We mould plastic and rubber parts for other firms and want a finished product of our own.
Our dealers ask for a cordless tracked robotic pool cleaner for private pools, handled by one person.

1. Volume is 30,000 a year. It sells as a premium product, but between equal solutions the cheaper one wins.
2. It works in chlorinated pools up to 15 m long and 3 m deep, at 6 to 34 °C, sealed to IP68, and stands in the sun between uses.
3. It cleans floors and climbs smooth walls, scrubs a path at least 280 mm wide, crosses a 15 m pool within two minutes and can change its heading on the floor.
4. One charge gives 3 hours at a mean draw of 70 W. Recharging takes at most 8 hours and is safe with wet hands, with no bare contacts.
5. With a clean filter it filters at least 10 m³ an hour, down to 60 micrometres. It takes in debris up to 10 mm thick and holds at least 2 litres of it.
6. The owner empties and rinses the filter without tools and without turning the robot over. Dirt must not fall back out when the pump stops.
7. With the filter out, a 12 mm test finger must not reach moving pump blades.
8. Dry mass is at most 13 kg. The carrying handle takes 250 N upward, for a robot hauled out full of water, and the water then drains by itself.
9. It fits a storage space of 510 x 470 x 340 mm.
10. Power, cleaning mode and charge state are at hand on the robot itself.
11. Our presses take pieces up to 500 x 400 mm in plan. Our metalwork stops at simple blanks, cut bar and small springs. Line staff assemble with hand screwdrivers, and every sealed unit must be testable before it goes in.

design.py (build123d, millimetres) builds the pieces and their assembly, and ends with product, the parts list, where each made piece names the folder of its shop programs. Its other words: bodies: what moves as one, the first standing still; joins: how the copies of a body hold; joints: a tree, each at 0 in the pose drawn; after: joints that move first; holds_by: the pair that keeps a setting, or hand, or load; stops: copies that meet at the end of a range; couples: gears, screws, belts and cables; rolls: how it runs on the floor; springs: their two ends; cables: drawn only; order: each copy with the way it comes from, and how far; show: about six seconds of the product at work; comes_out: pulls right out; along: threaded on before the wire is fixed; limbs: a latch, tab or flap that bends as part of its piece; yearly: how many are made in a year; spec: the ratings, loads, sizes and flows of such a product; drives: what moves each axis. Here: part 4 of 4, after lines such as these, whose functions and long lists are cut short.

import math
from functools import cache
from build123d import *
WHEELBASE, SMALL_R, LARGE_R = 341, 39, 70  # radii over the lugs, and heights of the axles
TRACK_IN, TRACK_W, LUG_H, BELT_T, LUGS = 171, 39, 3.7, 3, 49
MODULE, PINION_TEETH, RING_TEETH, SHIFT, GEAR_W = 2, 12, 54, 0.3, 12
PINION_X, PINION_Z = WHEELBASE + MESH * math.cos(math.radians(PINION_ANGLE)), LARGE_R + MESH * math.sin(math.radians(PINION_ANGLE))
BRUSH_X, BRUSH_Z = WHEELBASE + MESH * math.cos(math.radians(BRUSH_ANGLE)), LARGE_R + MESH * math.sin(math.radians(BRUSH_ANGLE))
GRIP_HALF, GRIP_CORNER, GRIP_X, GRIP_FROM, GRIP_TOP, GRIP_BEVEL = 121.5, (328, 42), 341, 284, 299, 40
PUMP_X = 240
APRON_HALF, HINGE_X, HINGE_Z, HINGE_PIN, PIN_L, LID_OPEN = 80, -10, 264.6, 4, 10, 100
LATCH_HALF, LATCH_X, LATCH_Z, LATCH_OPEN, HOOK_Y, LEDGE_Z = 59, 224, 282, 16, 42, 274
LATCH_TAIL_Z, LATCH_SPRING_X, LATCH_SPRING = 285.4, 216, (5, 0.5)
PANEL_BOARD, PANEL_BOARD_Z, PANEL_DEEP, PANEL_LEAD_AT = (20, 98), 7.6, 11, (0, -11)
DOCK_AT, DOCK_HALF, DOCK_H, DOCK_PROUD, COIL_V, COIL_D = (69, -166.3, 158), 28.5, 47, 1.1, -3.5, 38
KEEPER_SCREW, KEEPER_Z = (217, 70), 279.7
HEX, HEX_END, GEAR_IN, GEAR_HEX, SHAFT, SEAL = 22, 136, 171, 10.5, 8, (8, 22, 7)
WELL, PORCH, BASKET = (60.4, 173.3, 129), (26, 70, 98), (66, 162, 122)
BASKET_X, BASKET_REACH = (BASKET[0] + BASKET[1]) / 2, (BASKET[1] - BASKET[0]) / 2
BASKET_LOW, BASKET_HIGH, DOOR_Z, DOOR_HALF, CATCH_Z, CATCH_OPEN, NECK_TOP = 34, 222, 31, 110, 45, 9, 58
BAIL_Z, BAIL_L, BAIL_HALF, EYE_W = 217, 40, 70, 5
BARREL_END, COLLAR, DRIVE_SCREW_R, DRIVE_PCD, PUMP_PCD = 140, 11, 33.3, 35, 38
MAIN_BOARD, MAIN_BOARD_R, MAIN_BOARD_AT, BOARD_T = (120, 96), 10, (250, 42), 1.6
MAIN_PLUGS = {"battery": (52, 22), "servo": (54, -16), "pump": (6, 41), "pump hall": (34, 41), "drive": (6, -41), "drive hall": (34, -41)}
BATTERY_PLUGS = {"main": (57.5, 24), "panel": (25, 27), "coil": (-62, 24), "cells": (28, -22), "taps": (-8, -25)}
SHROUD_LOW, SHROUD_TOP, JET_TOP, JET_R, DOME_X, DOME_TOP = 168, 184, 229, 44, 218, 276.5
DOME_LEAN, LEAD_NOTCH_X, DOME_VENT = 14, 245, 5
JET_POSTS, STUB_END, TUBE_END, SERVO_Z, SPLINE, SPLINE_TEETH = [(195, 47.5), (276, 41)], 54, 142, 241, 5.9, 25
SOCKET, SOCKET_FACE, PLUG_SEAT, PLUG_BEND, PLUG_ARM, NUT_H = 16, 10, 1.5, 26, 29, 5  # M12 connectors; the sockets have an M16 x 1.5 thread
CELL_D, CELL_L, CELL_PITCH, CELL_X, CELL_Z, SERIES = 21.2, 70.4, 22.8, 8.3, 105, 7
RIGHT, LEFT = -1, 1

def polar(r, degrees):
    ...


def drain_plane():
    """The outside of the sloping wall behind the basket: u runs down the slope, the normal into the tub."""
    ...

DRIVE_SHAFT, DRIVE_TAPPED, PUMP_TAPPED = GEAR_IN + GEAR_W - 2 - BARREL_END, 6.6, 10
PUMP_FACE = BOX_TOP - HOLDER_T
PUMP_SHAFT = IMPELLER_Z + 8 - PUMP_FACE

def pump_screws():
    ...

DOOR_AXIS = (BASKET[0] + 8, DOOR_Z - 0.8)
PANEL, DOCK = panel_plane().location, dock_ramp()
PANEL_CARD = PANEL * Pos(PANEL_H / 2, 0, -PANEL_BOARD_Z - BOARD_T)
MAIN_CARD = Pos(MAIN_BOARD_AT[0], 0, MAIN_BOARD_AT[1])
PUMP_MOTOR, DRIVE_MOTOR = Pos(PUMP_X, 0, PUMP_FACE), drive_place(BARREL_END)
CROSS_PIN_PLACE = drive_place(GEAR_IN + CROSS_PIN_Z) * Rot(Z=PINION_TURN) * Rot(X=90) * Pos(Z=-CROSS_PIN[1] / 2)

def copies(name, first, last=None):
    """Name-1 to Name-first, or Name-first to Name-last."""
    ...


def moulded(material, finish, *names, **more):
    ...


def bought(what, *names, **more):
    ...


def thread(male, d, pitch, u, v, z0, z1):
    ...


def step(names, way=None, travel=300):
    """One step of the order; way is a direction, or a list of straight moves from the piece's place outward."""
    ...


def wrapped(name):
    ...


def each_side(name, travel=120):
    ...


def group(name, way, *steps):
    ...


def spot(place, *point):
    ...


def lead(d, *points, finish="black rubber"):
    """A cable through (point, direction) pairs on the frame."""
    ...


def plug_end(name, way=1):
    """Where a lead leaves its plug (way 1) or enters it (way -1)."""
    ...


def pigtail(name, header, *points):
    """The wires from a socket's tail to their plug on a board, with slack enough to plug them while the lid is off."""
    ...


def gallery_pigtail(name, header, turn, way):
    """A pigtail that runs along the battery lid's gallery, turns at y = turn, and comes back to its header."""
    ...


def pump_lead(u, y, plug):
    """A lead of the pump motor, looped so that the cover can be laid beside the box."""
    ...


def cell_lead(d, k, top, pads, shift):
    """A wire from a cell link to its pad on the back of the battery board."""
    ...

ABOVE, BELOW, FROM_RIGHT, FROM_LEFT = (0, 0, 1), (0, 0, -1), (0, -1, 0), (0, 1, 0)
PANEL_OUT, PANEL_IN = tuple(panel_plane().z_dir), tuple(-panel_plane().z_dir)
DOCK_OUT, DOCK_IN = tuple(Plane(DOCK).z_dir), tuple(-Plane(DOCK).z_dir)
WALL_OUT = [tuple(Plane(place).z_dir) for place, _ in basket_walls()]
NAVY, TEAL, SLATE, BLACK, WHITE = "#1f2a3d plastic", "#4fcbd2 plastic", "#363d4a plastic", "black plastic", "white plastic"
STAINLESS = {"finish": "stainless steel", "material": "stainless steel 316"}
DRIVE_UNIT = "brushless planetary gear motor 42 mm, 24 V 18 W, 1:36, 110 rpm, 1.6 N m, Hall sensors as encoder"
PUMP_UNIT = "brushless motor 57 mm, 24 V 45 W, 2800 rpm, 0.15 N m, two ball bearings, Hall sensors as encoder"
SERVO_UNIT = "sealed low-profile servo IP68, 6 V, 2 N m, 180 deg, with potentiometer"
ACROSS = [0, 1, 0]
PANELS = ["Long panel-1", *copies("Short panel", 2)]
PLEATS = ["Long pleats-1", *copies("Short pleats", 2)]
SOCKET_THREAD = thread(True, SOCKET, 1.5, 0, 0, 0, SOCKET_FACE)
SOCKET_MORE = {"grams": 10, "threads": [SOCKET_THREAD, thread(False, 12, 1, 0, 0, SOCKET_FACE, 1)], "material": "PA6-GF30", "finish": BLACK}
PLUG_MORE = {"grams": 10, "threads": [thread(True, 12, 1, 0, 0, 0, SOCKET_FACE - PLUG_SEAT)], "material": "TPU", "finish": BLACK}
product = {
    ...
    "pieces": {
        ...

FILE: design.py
        **moulded("PC", "#22344d plastic", "Panel face", "Panel back"),
        **moulded("PC", "#9aa0a8 plastic", "Key"),
        **moulded("silicone", "#8fe0e4 rubber", "Keypad"),
        **moulded("TPU", "#74777e rubber", "Track"),
        **moulded("TPE", "#66686d rubber", "Rear brush skin", "Front brush skin", "Suction strip"),
        **moulded("rubber EPDM", "black rubber", "Drain flap", "Intake flap", "Basket seal"),
        **moulded("acetal (POM)", NAVY, "Large wheel", "Small wheel", "Wheel disc", "Diverter"),
        **moulded("acetal (POM)", WHITE, "Pinion", "Brush gear"),
        **moulded("HDPE", WHITE, "Wheel bushing", "Wheel sleeve", "Brush bush", "Shaft bush"),
        **moulded("PVC", "grey plastic", "Rear brush tube", "Front brush tube", "Front adaptor"),
        **moulded("PP-GF30", BLACK, "Motor box", "Motor cover", "Drive housing", "Battery box", "Battery lid", "Filter well"),
        **moulded("PA6-GF30", BLACK, "Impeller"),
        **moulded("PP", "light grey plastic", "Basket frame", "Basket door", "Inner basket", "Basket cover", "Basket handle"),
        **moulded("PP", BLACK, "Long panel", "Short panel"),
        **moulded("foam", BLACK, "Float", "Side float"),
        **moulded("foam", "black rubber", "Cell pad"),
        **moulded("stainless steel 316", "stainless steel", "Ballast"),
        **moulded("aluminium 5052-H32", "aluminium", "Pump holder"),
        **moulded("steel DC01", "steel", "Cell link", "End link"),  # battery strip, sold plated
        **moulded("stainless steel 304", "stainless steel", "Basket spring", "Latch spring"),
        **moulded("FR4", "green", "Main board", "Battery board", "Panel board"),
        **bought(DRIVE_UNIT, "Drive motor", material="stainless steel", finish="steel", grams=690, threads=[thread(False, 3, 0.5, *polar(DRIVE_PCD / 2, 45 + 90 * k), 0, -8) for k in range(4)]),
        **bought(DRIVE_UNIT, "Drive shaft", material="stainless steel 316", finish="stainless steel", grams=23, threads=[thread(False, 4, 0.7, 0, 0, DRIVE_SHAFT, DRIVE_SHAFT - DRIVE_TAPPED)]),
        **bought(PUMP_UNIT, "Pump motor", material="aluminium", finish="black paint", grams=600, threads=[thread(False, 4, 0.7, u, v, 0, -8) for u, v in pump_screws()]),
        **bought(PUMP_UNIT, "Pump shaft", material="stainless steel 316", finish="stainless steel", grams=32, threads=[thread(False, 4, 0.7, 0, 0, PUMP_SHAFT, PUMP_SHAFT - PUMP_TAPPED)]),
        **bought(SERVO_UNIT, "Servo", material="PA6-GF30", finish=BLACK, grams=52),
        **bought(SERVO_UNIT, "Servo output", material="stainless steel 316", finish="stainless steel", grams=2, threads=[thread(False, 3, 0.5, 0, 0, -15.4, -9)]),
        **bought("rotary shaft seal 8 x 22 x 7, type A, nbr, stainless spring, packed with silicone grease", "Shaft seal", material="rubber NBR", finish="black rubber", grams=5),
        **bought("O-ring 164 x 4 EPDM 50", "Motor box O-ring", material="rubber EPDM", finish="black rubber", grams=8),
        **bought("O-ring 154 x 4 EPDM 50", "Battery O-ring", material="rubber EPDM", finish="black rubber", grams=8),
        **bought("O-ring 47 x 4 NBR 70", "Drive O-ring", material="rubber NBR", finish="black rubber", grams=2.5),
        **bought("lithium-ion cell 21700, 3.6 V 4.9 Ah, 17.6 Wh", "Cell", material="steel", finish="#2f6fb5 plastic", grams=69),
        **bought("potted inductive receiver coil 38 x 7 with ferrite and holding magnet, 60 W", "Charging coil", material="epoxy", finish=BLACK, grams=34),
        **bought("pleated filter fleece 50 micrometre, 208 x 144", "Long pleats", material="PP", finish="white", grams=18),
        **bought("pleated filter fleece 50 micrometre, 64 x 144", "Short pleats", material="PP", finish="white", grams=6),
        **bought("woven filter mesh sleeve 100 micrometre", "Coarse mesh", material="PP", finish="light grey", grams=9),
        **bought("nylon M12 bulkhead socket, T-coded, 4 pins, 63 V 12 A, IP68, rear mount with O-ring and pigtail", "Power socket", **SOCKET_MORE),
        **bought("nylon M12 bulkhead socket, A-coded, 8 pins, 30 V 2 A, IP68, rear mount with O-ring and pigtail", "Panel socket", **SOCKET_MORE),
        **bought("nylon M12 bulkhead socket, A-coded, 3 pins, 250 V 4 A, IP68, rear mount with O-ring and pigtail", "Three-pin socket", **SOCKET_MORE),
        **bought("M12 angled plug, T-coded, 4 pins, 63 V 12 A, IP68, moulded on, nylon ring", "Power plug", **PLUG_MORE),
        **bought("M12 angled plug, A-coded, 8 pins, 30 V 2 A, IP68, moulded on, nylon ring", "Panel plug", **PLUG_MORE),
        **bought("M12 angled plug, A-coded, 3 pins, 250 V 4 A, IP68, moulded on, nylon ring", "Three-pin plug", **PLUG_MORE),
        **bought("pressure relief valve M16 x 1.5, opens at 0.3 bar, IP68, rear mount with O-ring", "Relief valve", material="PA6-GF30", finish=BLACK, grams=3, threads=[SOCKET_THREAD]),
        **bought("nylon lock nut M16 x 1.5, hexagon 22", "Socket nut", material="PA6-GF30", finish=BLACK, grams=1.5, threads=[thread(False, SOCKET, 1.5, 0, 0, 0, NUT_H)]),
        **bought("grooved pin 4 x 10, half-length taper grooves, A4, ISO 8745", "Hinge pin", grams=1, **STAINLESS),
        **bought("ISO2338 3x16", "Drive pin", **STAINLESS),
        **bought("large washer 4.3 x 12 x 1, A4", "Gear washer", grams=0.8, **STAINLESS),
        **bought("TAPPING 4.8x16", "Shell screw", "Wheel screw", **STAINLESS),
        **bought("TAPPING 4.2x13", "Bracket screw", "Gear screw", "Leg screw", "Box screw", "Drive screw", "Battery screw", "Housing screw", "Bridge screw", "Well screw", **STAINLESS),
        **bought("TAPPING 4.2x16", "Axle screw", "Jet screw", **STAINLESS),
        **bought("TAPPING 4.2x19", "Handle screw", **STAINLESS),
        **bought("TAPPING 4.2x32", "Ballast screw", **STAINLESS),
        **bought("TAPPING 2.9x13", "Lid screw", **STAINLESS),
        **bought("TAPPING 2.9x9.5", "Cheek screw", "Duct screw", "Keeper screw", "Band screw", "Dock screw", "Panel screw", "Servo screw", "Board screw", "Side screw", **STAINLESS),
        **bought("self-sealing pan head screw M3 x 8, A4, O-ring under the head", "Sealing screw", grams=0.8, threads=[thread(True, 3, 0.5, 0, 0, 0, -8)], **STAINLESS),
        **bought("pan head screw M3 x 8, A4, with a locking patch", "Diverter screw", grams=0.7, threads=[thread(True, 3, 0.5, 0, 0, 0, -8)], **STAINLESS),
        **bought("self-sealing pan head screw M4 x 12, A4, O-ring under the head", "Pump screw", grams=2, threads=[thread(True, 4, 0.7, 0, 0, 0, -12)], **STAINLESS),
        **bought("pan head screw M4 x 8, A4, with a locking patch", "Shaft screw", grams=1.6, threads=[thread(True, 4, 0.7, 0, 0, 0, -8)], **STAINLESS),
    },
    "bodies": {
        "frame": ["Chassis-1"],
        "pinion": ["Pinion-1", "Drive shaft-1", "Drive pin-1", "Shaft screw-1"],
        "right wheel": ["Large wheel-1"],
        "left wheel": ["Large wheel-2"],
        "rear axle": [*copies("Small wheel", 2), *copies("Rear adaptor", 2), *copies("Axle screw", 2), "Rear brush tube-1", "Rear brush skin-1"],
        "front brush": [*copies("Front adaptor", 2), "Front brush tube-1", "Front brush skin-1", "Brush gear-1", "Gear washer-1", "Gear screw-1"],
        "impeller": ["Impeller-1", "Pump shaft-1", "Shaft screw-2"],
        "diverter": ["Diverter-1", "Servo output-1", "Diverter screw-1"],
        "lid": ["Lid cover-1", "Lid frame-1", "Window-1", "Grille-1", "Lid duct-1", "Latch keeper-1", "Latch spring-1", *copies("Lid screw", 6), *copies("Cheek screw", 2), *copies("Duct screw", 4), *copies("Keeper screw", 2)],
        "latch": ["Latch-1"],
        "basket": ["Basket frame-1", "Basket seal-1", "Inner basket-1", "Coarse mesh-1", "Basket cover-1", *PANELS, *PLEATS, *copies("Hinge pin", 3, 4)],
        "basket door": ["Basket door-1", "Intake flap-1"],
        "basket handle": ["Basket handle-1", *copies("Hinge pin", 5, 6)],
    },
    "joins": [
        *[[f"Hinge pin-{k + 1}", eye, "press"] for k, eye in enumerate(["Hinge bridge-1"] * 2 + ["Basket frame-1"] * 2 + ["Basket handle-1"] * 2)],
        *[[f"{end} adaptor-{k}", f"{end} brush tube-1", "glue"] for end in ("Rear", "Front") for k in (1, 2)],
        *[[f"{end} brush skin-1", f"{end} brush tube-1", "press"] for end in ("Rear", "Front")],
        *[[piece, "Chassis-1", "snap"] for piece in ["Drain flap-1", *copies("Suction strip", 2), *copies("Track cover", 2)]],
        ["Intake flap-1", "Basket door-1", "snap"],
        *[[foam, "Chassis-1", "press"] for foam in ["Float-1", *copies("Side float", 2)]],
        *[[spring, "Chassis-1", "press"] for spring in copies("Basket spring", 2)],  # the end coil springs open 0.4 mm over its boss and grips it
        *[[seal, "Drive housing-1" if k < 2 else "Motor cover-1", "press"] for k, seal in enumerate(copies("Shaft seal", 4))],
        *[[tube, "Jet housing-1", "press"] for tube in copies("Side tube", 2)],  # a taper fit; the band in front of it keeps the tube on
        *[[f"Cell link-{k + 1}", cell, "weld"] for k in range(SERIES - 1) for cell in copies("Cell", 2 * k + 1, 2 * k + 4)],
        *[[f"End link-{n + 1}", cell, "weld"] for n, k in enumerate((0, SERIES - 1)) for cell in copies("Cell", 2 * k + 1, 2 * k + 2)],
        ["Panel back-1", "Panel face-1", "weld"],
        *[["Cell pad-1", f"Cell link-{k}", "glue"] for k in (1, 3, 5)],
        *[[piece, "Basket frame-1", "snap"] for piece in [*PANELS, "Basket cover-1", "Basket seal-1"]],
        *[[pleat, panel, "weld"] for pleat, panel in zip(PLEATS, PANELS)],  # the panel's skirt is melted onto the pleats' ends all round
        ["Coarse mesh-1", "Inner basket-1", "weld"],
    ],
    "joints": [
        {"name": "drive", "type": "hinge", "on": "frame", "moves": "pinion", "at": [PINION_X, -GEAR_IN, PINION_Z], "axis": ACROSS},
        {"name": "right wheel", "type": "hinge", "on": "frame", "moves": "right wheel", "at": [WHEELBASE, -TRACK_IN - 15, LARGE_R], "axis": ACROSS},
        {"name": "rear axle", "type": "hinge", "on": "frame", "moves": "rear axle", "at": [0, 0, SMALL_R], "axis": ACROSS},
        {"name": "left wheel", "type": "hinge", "on": "frame", "moves": "left wheel", "at": [WHEELBASE, TRACK_IN + 15, LARGE_R], "axis": ACROSS},
        {"name": "front brush", "type": "hinge", "on": "frame", "moves": "front brush", "at": [BRUSH_X, 0, BRUSH_Z], "axis": ACROSS},
        {"name": "pump", "type": "hinge", "on": "frame", "moves": "impeller", "at": [PUMP_X, 0, PUMP_FACE], "axis": [0, 0, 1]},
        {"name": "jet", "type": "hinge", "on": "frame", "moves": "diverter", "at": [PUMP_X, 0, JET_TOP], "axis": [0, 0, 1], "range": [-90, 90]},
        {"name": "lid", "type": "hinge", "on": "frame", "moves": "lid", "at": [HINGE_X, 0, HINGE_Z], "axis": [0, -1, 0], "range": [0, LID_OPEN], "after": {"latch": LATCH_OPEN}, "holds_by": "hand"},
        {"name": "latch", "type": "hinge", "on": "lid", "moves": "latch", "at": [LATCH_X, 0, LATCH_Z], "axis": [0, -1, 0], "range": [0, LATCH_OPEN]},
        {"name": "basket", "type": "slide", "on": "frame", "moves": "basket", "at": [BASKET_X, 0, BASKET_LOW], "axis": [0, 0, 1], "range": [0, 290], "comes_out": True, "after": {"latch": LATCH_OPEN, "lid": LID_OPEN}, "holds_by": "hand"},  # the shut lid holds it down on two springs, which raise it 5 mm as the lid opens
        {"name": "basket handle", "type": "hinge", "on": "basket", "moves": "basket handle", "at": [BASKET_X, 0, BAIL_Z], "axis": ACROSS, "range": [0, 180], "after": {"latch": LATCH_OPEN, "lid": LID_OPEN}, "holds_by": "hand"},  # raised by hand, not by a spring
        {"name": "basket door", "type": "hinge", "on": "basket", "moves": "basket door", "at": [DOOR_AXIS[0], 0, DOOR_AXIS[1]], "axis": ACROSS, "range": [0, 90], "after": {"latch": LATCH_OPEN, "lid": LID_OPEN, "basket": 290, "door catch": CATCH_OPEN}, "holds_by": ["Basket door-1", "Basket frame-1"]},
    ],
    "limbs": [{"name": "door catch", "of": "Basket door-1", "box": [[BASKET[1] - 2, -12, DOOR_Z + 3], [BASKET[1] + 4, 12, CATCH_Z + 8]], "at": [BASKET[1] + 0.8, 0, DOOR_Z + 3], "axis": ACROSS, "range": [0, CATCH_OPEN]}],
    "rolls": {"along": [1, 0, 0], "wheels": []},
    "stops": [{"joint": "lid", "at": LID_OPEN, "between": ["Lid cover-1", "Hinge bridge-1"]}, {"joint": "basket door", "at": 90, "between": ["Basket door-1", "Basket frame-1"]}],
    "couples": [
        {"follows": "right wheel", "drive": "drive", "ratio": PINION_TEETH / RING_TEETH, "between": ["Large wheel-1", "Pinion-1"]},
        {"follows": "front brush", "drive": "right wheel", "ratio": RING_TEETH / PINION_TEETH, "between": ["Brush gear-1", "Large wheel-1"]},
        {"follows": "rear axle", "drive": "right wheel", "between": ["Small wheel-1", "Large wheel-1"], "belt": "Track-1"},
        {"follows": "left wheel", "drive": "rear axle", "between": ["Large wheel-2", "Small wheel-2"], "belt": "Track-2"},
    ],
    "springs": [{"copy": "Latch spring-1", "from": ["lid", [LATCH_SPRING_X, 0, KEEPER_Z]], "to": ["latch", [LATCH_SPRING_X, 0, LATCH_TAIL_Z]]}],
    "drives": [
        {"joint": "drive", "by": ["Drive motor-1", "Drive shaft-1"], "rated": 1.6, "peak": 3.2, "speed": 660},
        {"joint": "pump", "by": ["Pump motor-1", "Pump shaft-1"], "rated": 0.15, "peak": 0.3, "speed": 16800},
        {"joint": "jet", "by": ["Servo-1", "Servo output-1"], "rated": 0.65, "peak": 2, "speed": 180},
    ],
    # Rails: 25.2 V, 6 A from the 7S2P pack through fuse and cut-off switches of the battery board; 6 V, 2 A for the servo and 3.3 V, 0.4 A for logic, both made on the main board.
    # Pump motor (2 A) and drive motor (1 A): a three-phase driver each on the main board, with a phase lead and a Hall lead. Servo: its own lead from the main board.
    # Charging coil: rectifier and limiter on the battery board. Buttons and lights: panel lead to the battery board, and on through the main lead; at the power button, the battery board's controller wakes the monitor, or has it open the cut-off switches.
    # Every lead in the wet ends in an M12 plug on a bulkhead socket, so both boxes are shut and leak-tested before they go in.
    "cables": [
        lead(6, plug_end("battery main"), ((52, 122, 217), (0.3, 0.85, -0.4)), ((60, 149, 180), BELOW), ((64, 150, 125), (0.15, 0, -1)), ((104, 150, 88), (1, 0, 0)),
             ((190, 151, 90), (1, 0, 0.1)), ((270, 135, 135), (0.75, -0.5, 0.4)), ((300, 90, 153), FROM_RIGHT), plug_end("motor main", -1)),
        lead(4, (spot(PANEL_CARD, *PANEL_LEAD_AT, 0), PANEL_IN), (spot(PANEL_CARD, *PANEL_LEAD_AT, -8), PANEL_IN), ((-6, -4, 196), (0.7, 0.7, 0)), ((2, 20, 196), (0.1, 1, 0)), ((-3, 40, 208), (-0.4, 0.3, 0.87)), ((-3, 32, 224), (0.4, -0.9, 0.2)), plug_end("panel", -1)),
        lead(3.5, (spot(DOCK, 0, COIL_V + COIL_D / 2, -4), tuple(Plane(DOCK).y_dir)), ((65, -151, 196), (-0.2, 0.5, 0.85)), ((50, -120, 217), (-0.3, 0.85, 0.4)), plug_end("coil", -1)),
        lead(3.5, ((PUMP_X - 10.1, 0, SERVO_Z + 10), (-1, -0.3, 0)), ((PUMP_X - 20, -14, SERVO_Z + 6), (0.1, -0.9, -0.4)), ((PUMP_X - 2, -27, JET_TOP + 5), (0.8, -0.5, -0.3)), ((LEAD_NOTCH_X, -JET_R, JET_TOP + 3), FROM_RIGHT),
             ((262, -60, JET_TOP + 4), (1, -0.2, 0)), ((294, -70, 208), (0.4, -0.1, -0.9)), ((300, -70, 172), BELOW), plug_end("servo", -1)),
        gallery_pigtail("battery main", "main", 26, RIGHT), gallery_pigtail("panel", "panel", -34, RIGHT), gallery_pigtail("coil", "coil", -26, LEFT),
        pigtail("motor main", spot(MAIN_CARD, *MAIN_PLUGS["battery"], 10), ((314, 28, 100), (1, 0.3, 0)), ((330, 18, 98), FROM_RIGHT), ((316, 4, 92), (-1, 0, -0.3)), ((296, 12, 80), (-0.3, 0.7, -0.6)), ((302, 22, 64), BELOW)),
        pigtail("servo", spot(MAIN_CARD, *MAIN_PLUGS["servo"], 8), ((312, -16, 104), (1, 0.5, -0.2)), ((328, -12, 96), (0.3, -0.5, -0.8)), ((316, -24, 84), (-1, 0, -0.3)), ((304, -16, 66), BELOW)),
        pump_lead(-3, 38, "pump"), pump_lead(3, 42, "pump hall"),
        *[lead(3, (spot(DRIVE_MOTOR, u, 12, -105), FROM_LEFT), ((PINION_X + u - 14, -22, 80), (-0.5, 0, -1)), ((MAIN_BOARD_AT[0] + MAIN_PLUGS[plug][0], -34, 60), (0, -0.4, -1)), (spot(MAIN_CARD, *MAIN_PLUGS[plug], 9), BELOW), finish="red plastic") for u, plug in ((-3, "drive"), (3, "drive hall"))],
        *[cell_lead(1, k + 0.5, k % 2 == 0, BATTERY_PLUGS["taps"], 3.6 * (k - 2.5)) for k in range(SERIES - 1)],
        *[cell_lead(2.2, k, k > 0, BATTERY_PLUGS["cells"], shift) for k, shift in ((0, -2.7), (SERIES - 1, 2.7))],
    ],
    "order": [
        step("Chassis-1"),
        step("Drain flap-1", [tuple(drain_plane().z_dir * -12), (0, 0, -120)]),
        step(copies("Suction strip", 2), BELOW),
        step(["Ballast-1", *copies("Basket spring", 2)], ABOVE),
        step(copies("Ballast screw", 2), ABOVE),
        *group("motor unit", [(0, 26, 0), (0, 0, 300)],
               step("Motor box-1"), step("Main board-1", ABOVE), step(copies("Board screw", 4), ABOVE),
               *group("drive", FROM_RIGHT, step("Drive housing-1"), step("Shaft seal-1", FROM_RIGHT), step("Shaft seal-2", FROM_RIGHT), step(["Drive motor-1", "Drive shaft-1"], FROM_LEFT), step(copies("Sealing screw", 4), FROM_RIGHT), step("Drive O-ring-1", FROM_LEFT)),
               step(copies("Drive screw", 3), FROM_RIGHT), step("Motor box O-ring-1", ABOVE),
               *group("pump", ABOVE, step("Motor cover-1"), step("Shaft seal-3", ABOVE), step("Shaft seal-4", ABOVE), step(["Power socket-2", "Three-pin socket-2"], BELOW), step(copies("Socket nut", 2), ABOVE),
                      step("Pump holder-1", BELOW), step(["Pump motor-1", "Pump shaft-1"], BELOW), step(copies("Pump screw", 4), ABOVE)),
               step(copies("Box screw", 6), ABOVE), step("Impeller-1", ABOVE), step("Shaft screw-2", ABOVE)),
        step(copies("Leg screw", 4), BELOW),

        step("Filter well-1", [(-1.3, 0, 110), (0, 0, 200)]), step(copies("Well screw", 4), BELOW), step("Shroud-1", ABOVE),
        *group("jets", ABOVE, step("Jet housing-1"), step(["Servo-1", "Servo output-1"], ABOVE), step(copies("Servo screw", 4), ABOVE), step("Diverter-1", BELOW), step("Diverter screw-1", BELOW)),
        step("Dome-1", ABOVE), step(copies("Jet screw", 4), ABOVE), step("Three-pin plug-2", ABOVE),
        step("Shaft bush-1", FROM_RIGHT), step("Drive pin-1", tuple(Plane(CROSS_PIN_PLACE).z_dir), 20), step("Pinion-1", FROM_RIGHT), step("Shaft screw-1", FROM_RIGHT),
        *group("battery", ABOVE, step("Battery box-1"),
               *group("pack", ABOVE, step("Cell holder-1"), step(copies("Cell", 2 * SERIES), ABOVE), step("Battery board-1", ABOVE), step("Cell holder-2", ABOVE),
                      step(["Cell link-1", "Cell link-3", "Cell link-5", "End link-2"], ABOVE), step(["Cell link-2", "Cell link-4", "Cell link-6", "End link-1"], BELOW)),
               step("Cell pad-1", ABOVE), step("Battery O-ring-1", ABOVE),
               *group("battery lid", ABOVE, step("Battery lid-1"), step(["Power socket-1", "Panel socket-1", "Three-pin socket-1", "Relief valve-1"], BELOW), step(copies("Socket nut", 3, 6), ABOVE)),
               step(copies("Box screw", 7, 10) + copies("Side screw", 4), ABOVE)),
        step(copies("Battery screw", 4), ABOVE), step(copies("Power plug", 2), ABOVE),
        *group("front brush", BELOW, step("Front brush tube-1"), *each_side("Front adaptor"), wrapped("Front brush skin-1"), step("Right bracket-1", FROM_RIGHT), step("Left bracket-1", FROM_LEFT), *each_side("Brush bush")),
        step(copies("Bracket screw", 4), BELOW),
        step("Brush gear-1", FROM_RIGHT), step("Gear washer-1", FROM_RIGHT), step("Gear screw-1", FROM_RIGHT),
        *group("rear brush", BELOW, step("Rear brush tube-1"), *each_side("Rear adaptor"), wrapped("Rear brush skin-1")),
        *[s for name in ("Wheel sleeve", "Small wheel", "Axle screw", "Wheel bushing", "Large wheel", "Wheel disc", "Wheel screw", "Track", "Track cover") for s in each_side(name)],
        *each_side("Side tube", 160),
        step(["Float-1", *copies("Side float", 2)], ABOVE),
        *group("rear housing", ABOVE, step("Rear housing-1"),
               *group("panel", PANEL_OUT, step("Panel face-1"), step(copies("Key", 2), PANEL_IN), step("Keypad-1", PANEL_IN), step("Panel board-1", PANEL_IN), step("Panel back-1", PANEL_IN)),
               *[step(copies(name, 2), [tuple(Vector(PANEL_IN) * 40), (0, 0, -200)]) for name in ("Panel clip", "Panel screw")],
               step("Charger dock-1", DOCK_OUT), *group("coil", [tuple(Vector(DOCK_IN) * 60), (0, 0, -200)], step("Coil carrier-1"), step("Charging coil-1", DOCK_OUT)), step(copies("Dock screw", 2), [tuple(Vector(DOCK_IN) * 40), (0, 0, -200)])),
        step(copies("Housing screw", 2), ABOVE), step(["Panel plug-1", "Three-pin plug-1"], ABOVE),
        *group("basket", ABOVE, step("Basket frame-1"), step("Basket seal-1", ABOVE),
               *[s for k in range(len(PANELS)) for s in group(f"filter {k + 1}", WALL_OUT[k], step(PANELS[k]), step(PLEATS[k], tuple(-v for v in WALL_OUT[k])))],
               *group("coarse filter", ABOVE, step("Inner basket-1"), step("Coarse mesh-1", ABOVE)),
               *group("basket cover", ABOVE, step("Basket cover-1"), step("Basket handle-1", ABOVE), step("Hinge pin-5", FROM_RIGHT), step("Hinge pin-6", FROM_LEFT)),
               *group("door", [(2, 0, 0), (0, 0, -100)], step("Basket door-1"), step("Intake flap-1", ABOVE)), step("Hinge pin-3", FROM_RIGHT), step("Hinge pin-4", FROM_LEFT)),
        *group("top", ABOVE, step("Shell-1"),
               *group("lid", [(2.2, 0, 0), (0, 0, 150)], step("Lid cover-1"), step(["Window-1", "Grille-1"], BELOW), step("Lid frame-1", BELOW), step(copies("Lid screw", 6) + copies("Cheek screw", 2), BELOW), step("Lid duct-1", BELOW), step(copies("Duct screw", 4), BELOW),
                      step("Latch-1", [(0, 0, -40), (80, 0, 0)]), step("Latch spring-1", BELOW), step("Latch keeper-1", BELOW), step(copies("Keeper screw", 2), BELOW)),
               step("Hinge bridge-1", [(3, 0, 0), (0, 0, -200)]), step(copies("Bridge screw", 2), BELOW), step("Hinge pin-1", [(0, 12, 0), (13, 0, -10), (0, 0, -200)]), step("Hinge pin-2", [(0, -12, 0), (13, 0, -10), (0, 0, -200)]),
               step("Handle grip-1", ABOVE), step("Handle cover-1", ABOVE), step(copies("Handle screw", 4), BELOW),
               step("Right band-1", FROM_RIGHT), step("Left band-1", FROM_LEFT), step(copies("Band screw", 2), [(0, 20, 0), (0, 0, -200)]), step(copies("Band screw", 3, 4), [(0, -20, 0), (0, 0, -200)])),
        step(copies("Shell screw", 4), BELOW),
    ],
    "show": [
        {"move": {"drive": 1080, "roll": 280, "pump": 2160, "jet": 90}, "seconds": 1.8, "steady": True},
        {"move": {"drive": 0, "roll": 0, "pump": 4320, "jet": -90}, "seconds": 1.8, "steady": True},
        {"move": {"latch": LATCH_OPEN, "jet": 0}, "seconds": 0.3},
        {"move": {"lid": LID_OPEN}, "seconds": 0.9},
        {"move": {"basket handle": 90}, "seconds": 0.4},
        {"move": {"basket": 240}, "seconds": 1},
    ],
    "spec": {"grams": 11500, "size": [462, 425, None], "volts": 25.2, "watts": 70, "run_hours": 3, "ip": 68, "depth_m": 3, "use": "outdoor, wet", "celsius": [6, 34],
             "loads": [{"on": "Handle grip-1", "newtons": 250, "way": [0, 0, 1], "at": [GRIP_X + 14, 0, 271]}]},  # hauled out of the pool, full of water
}
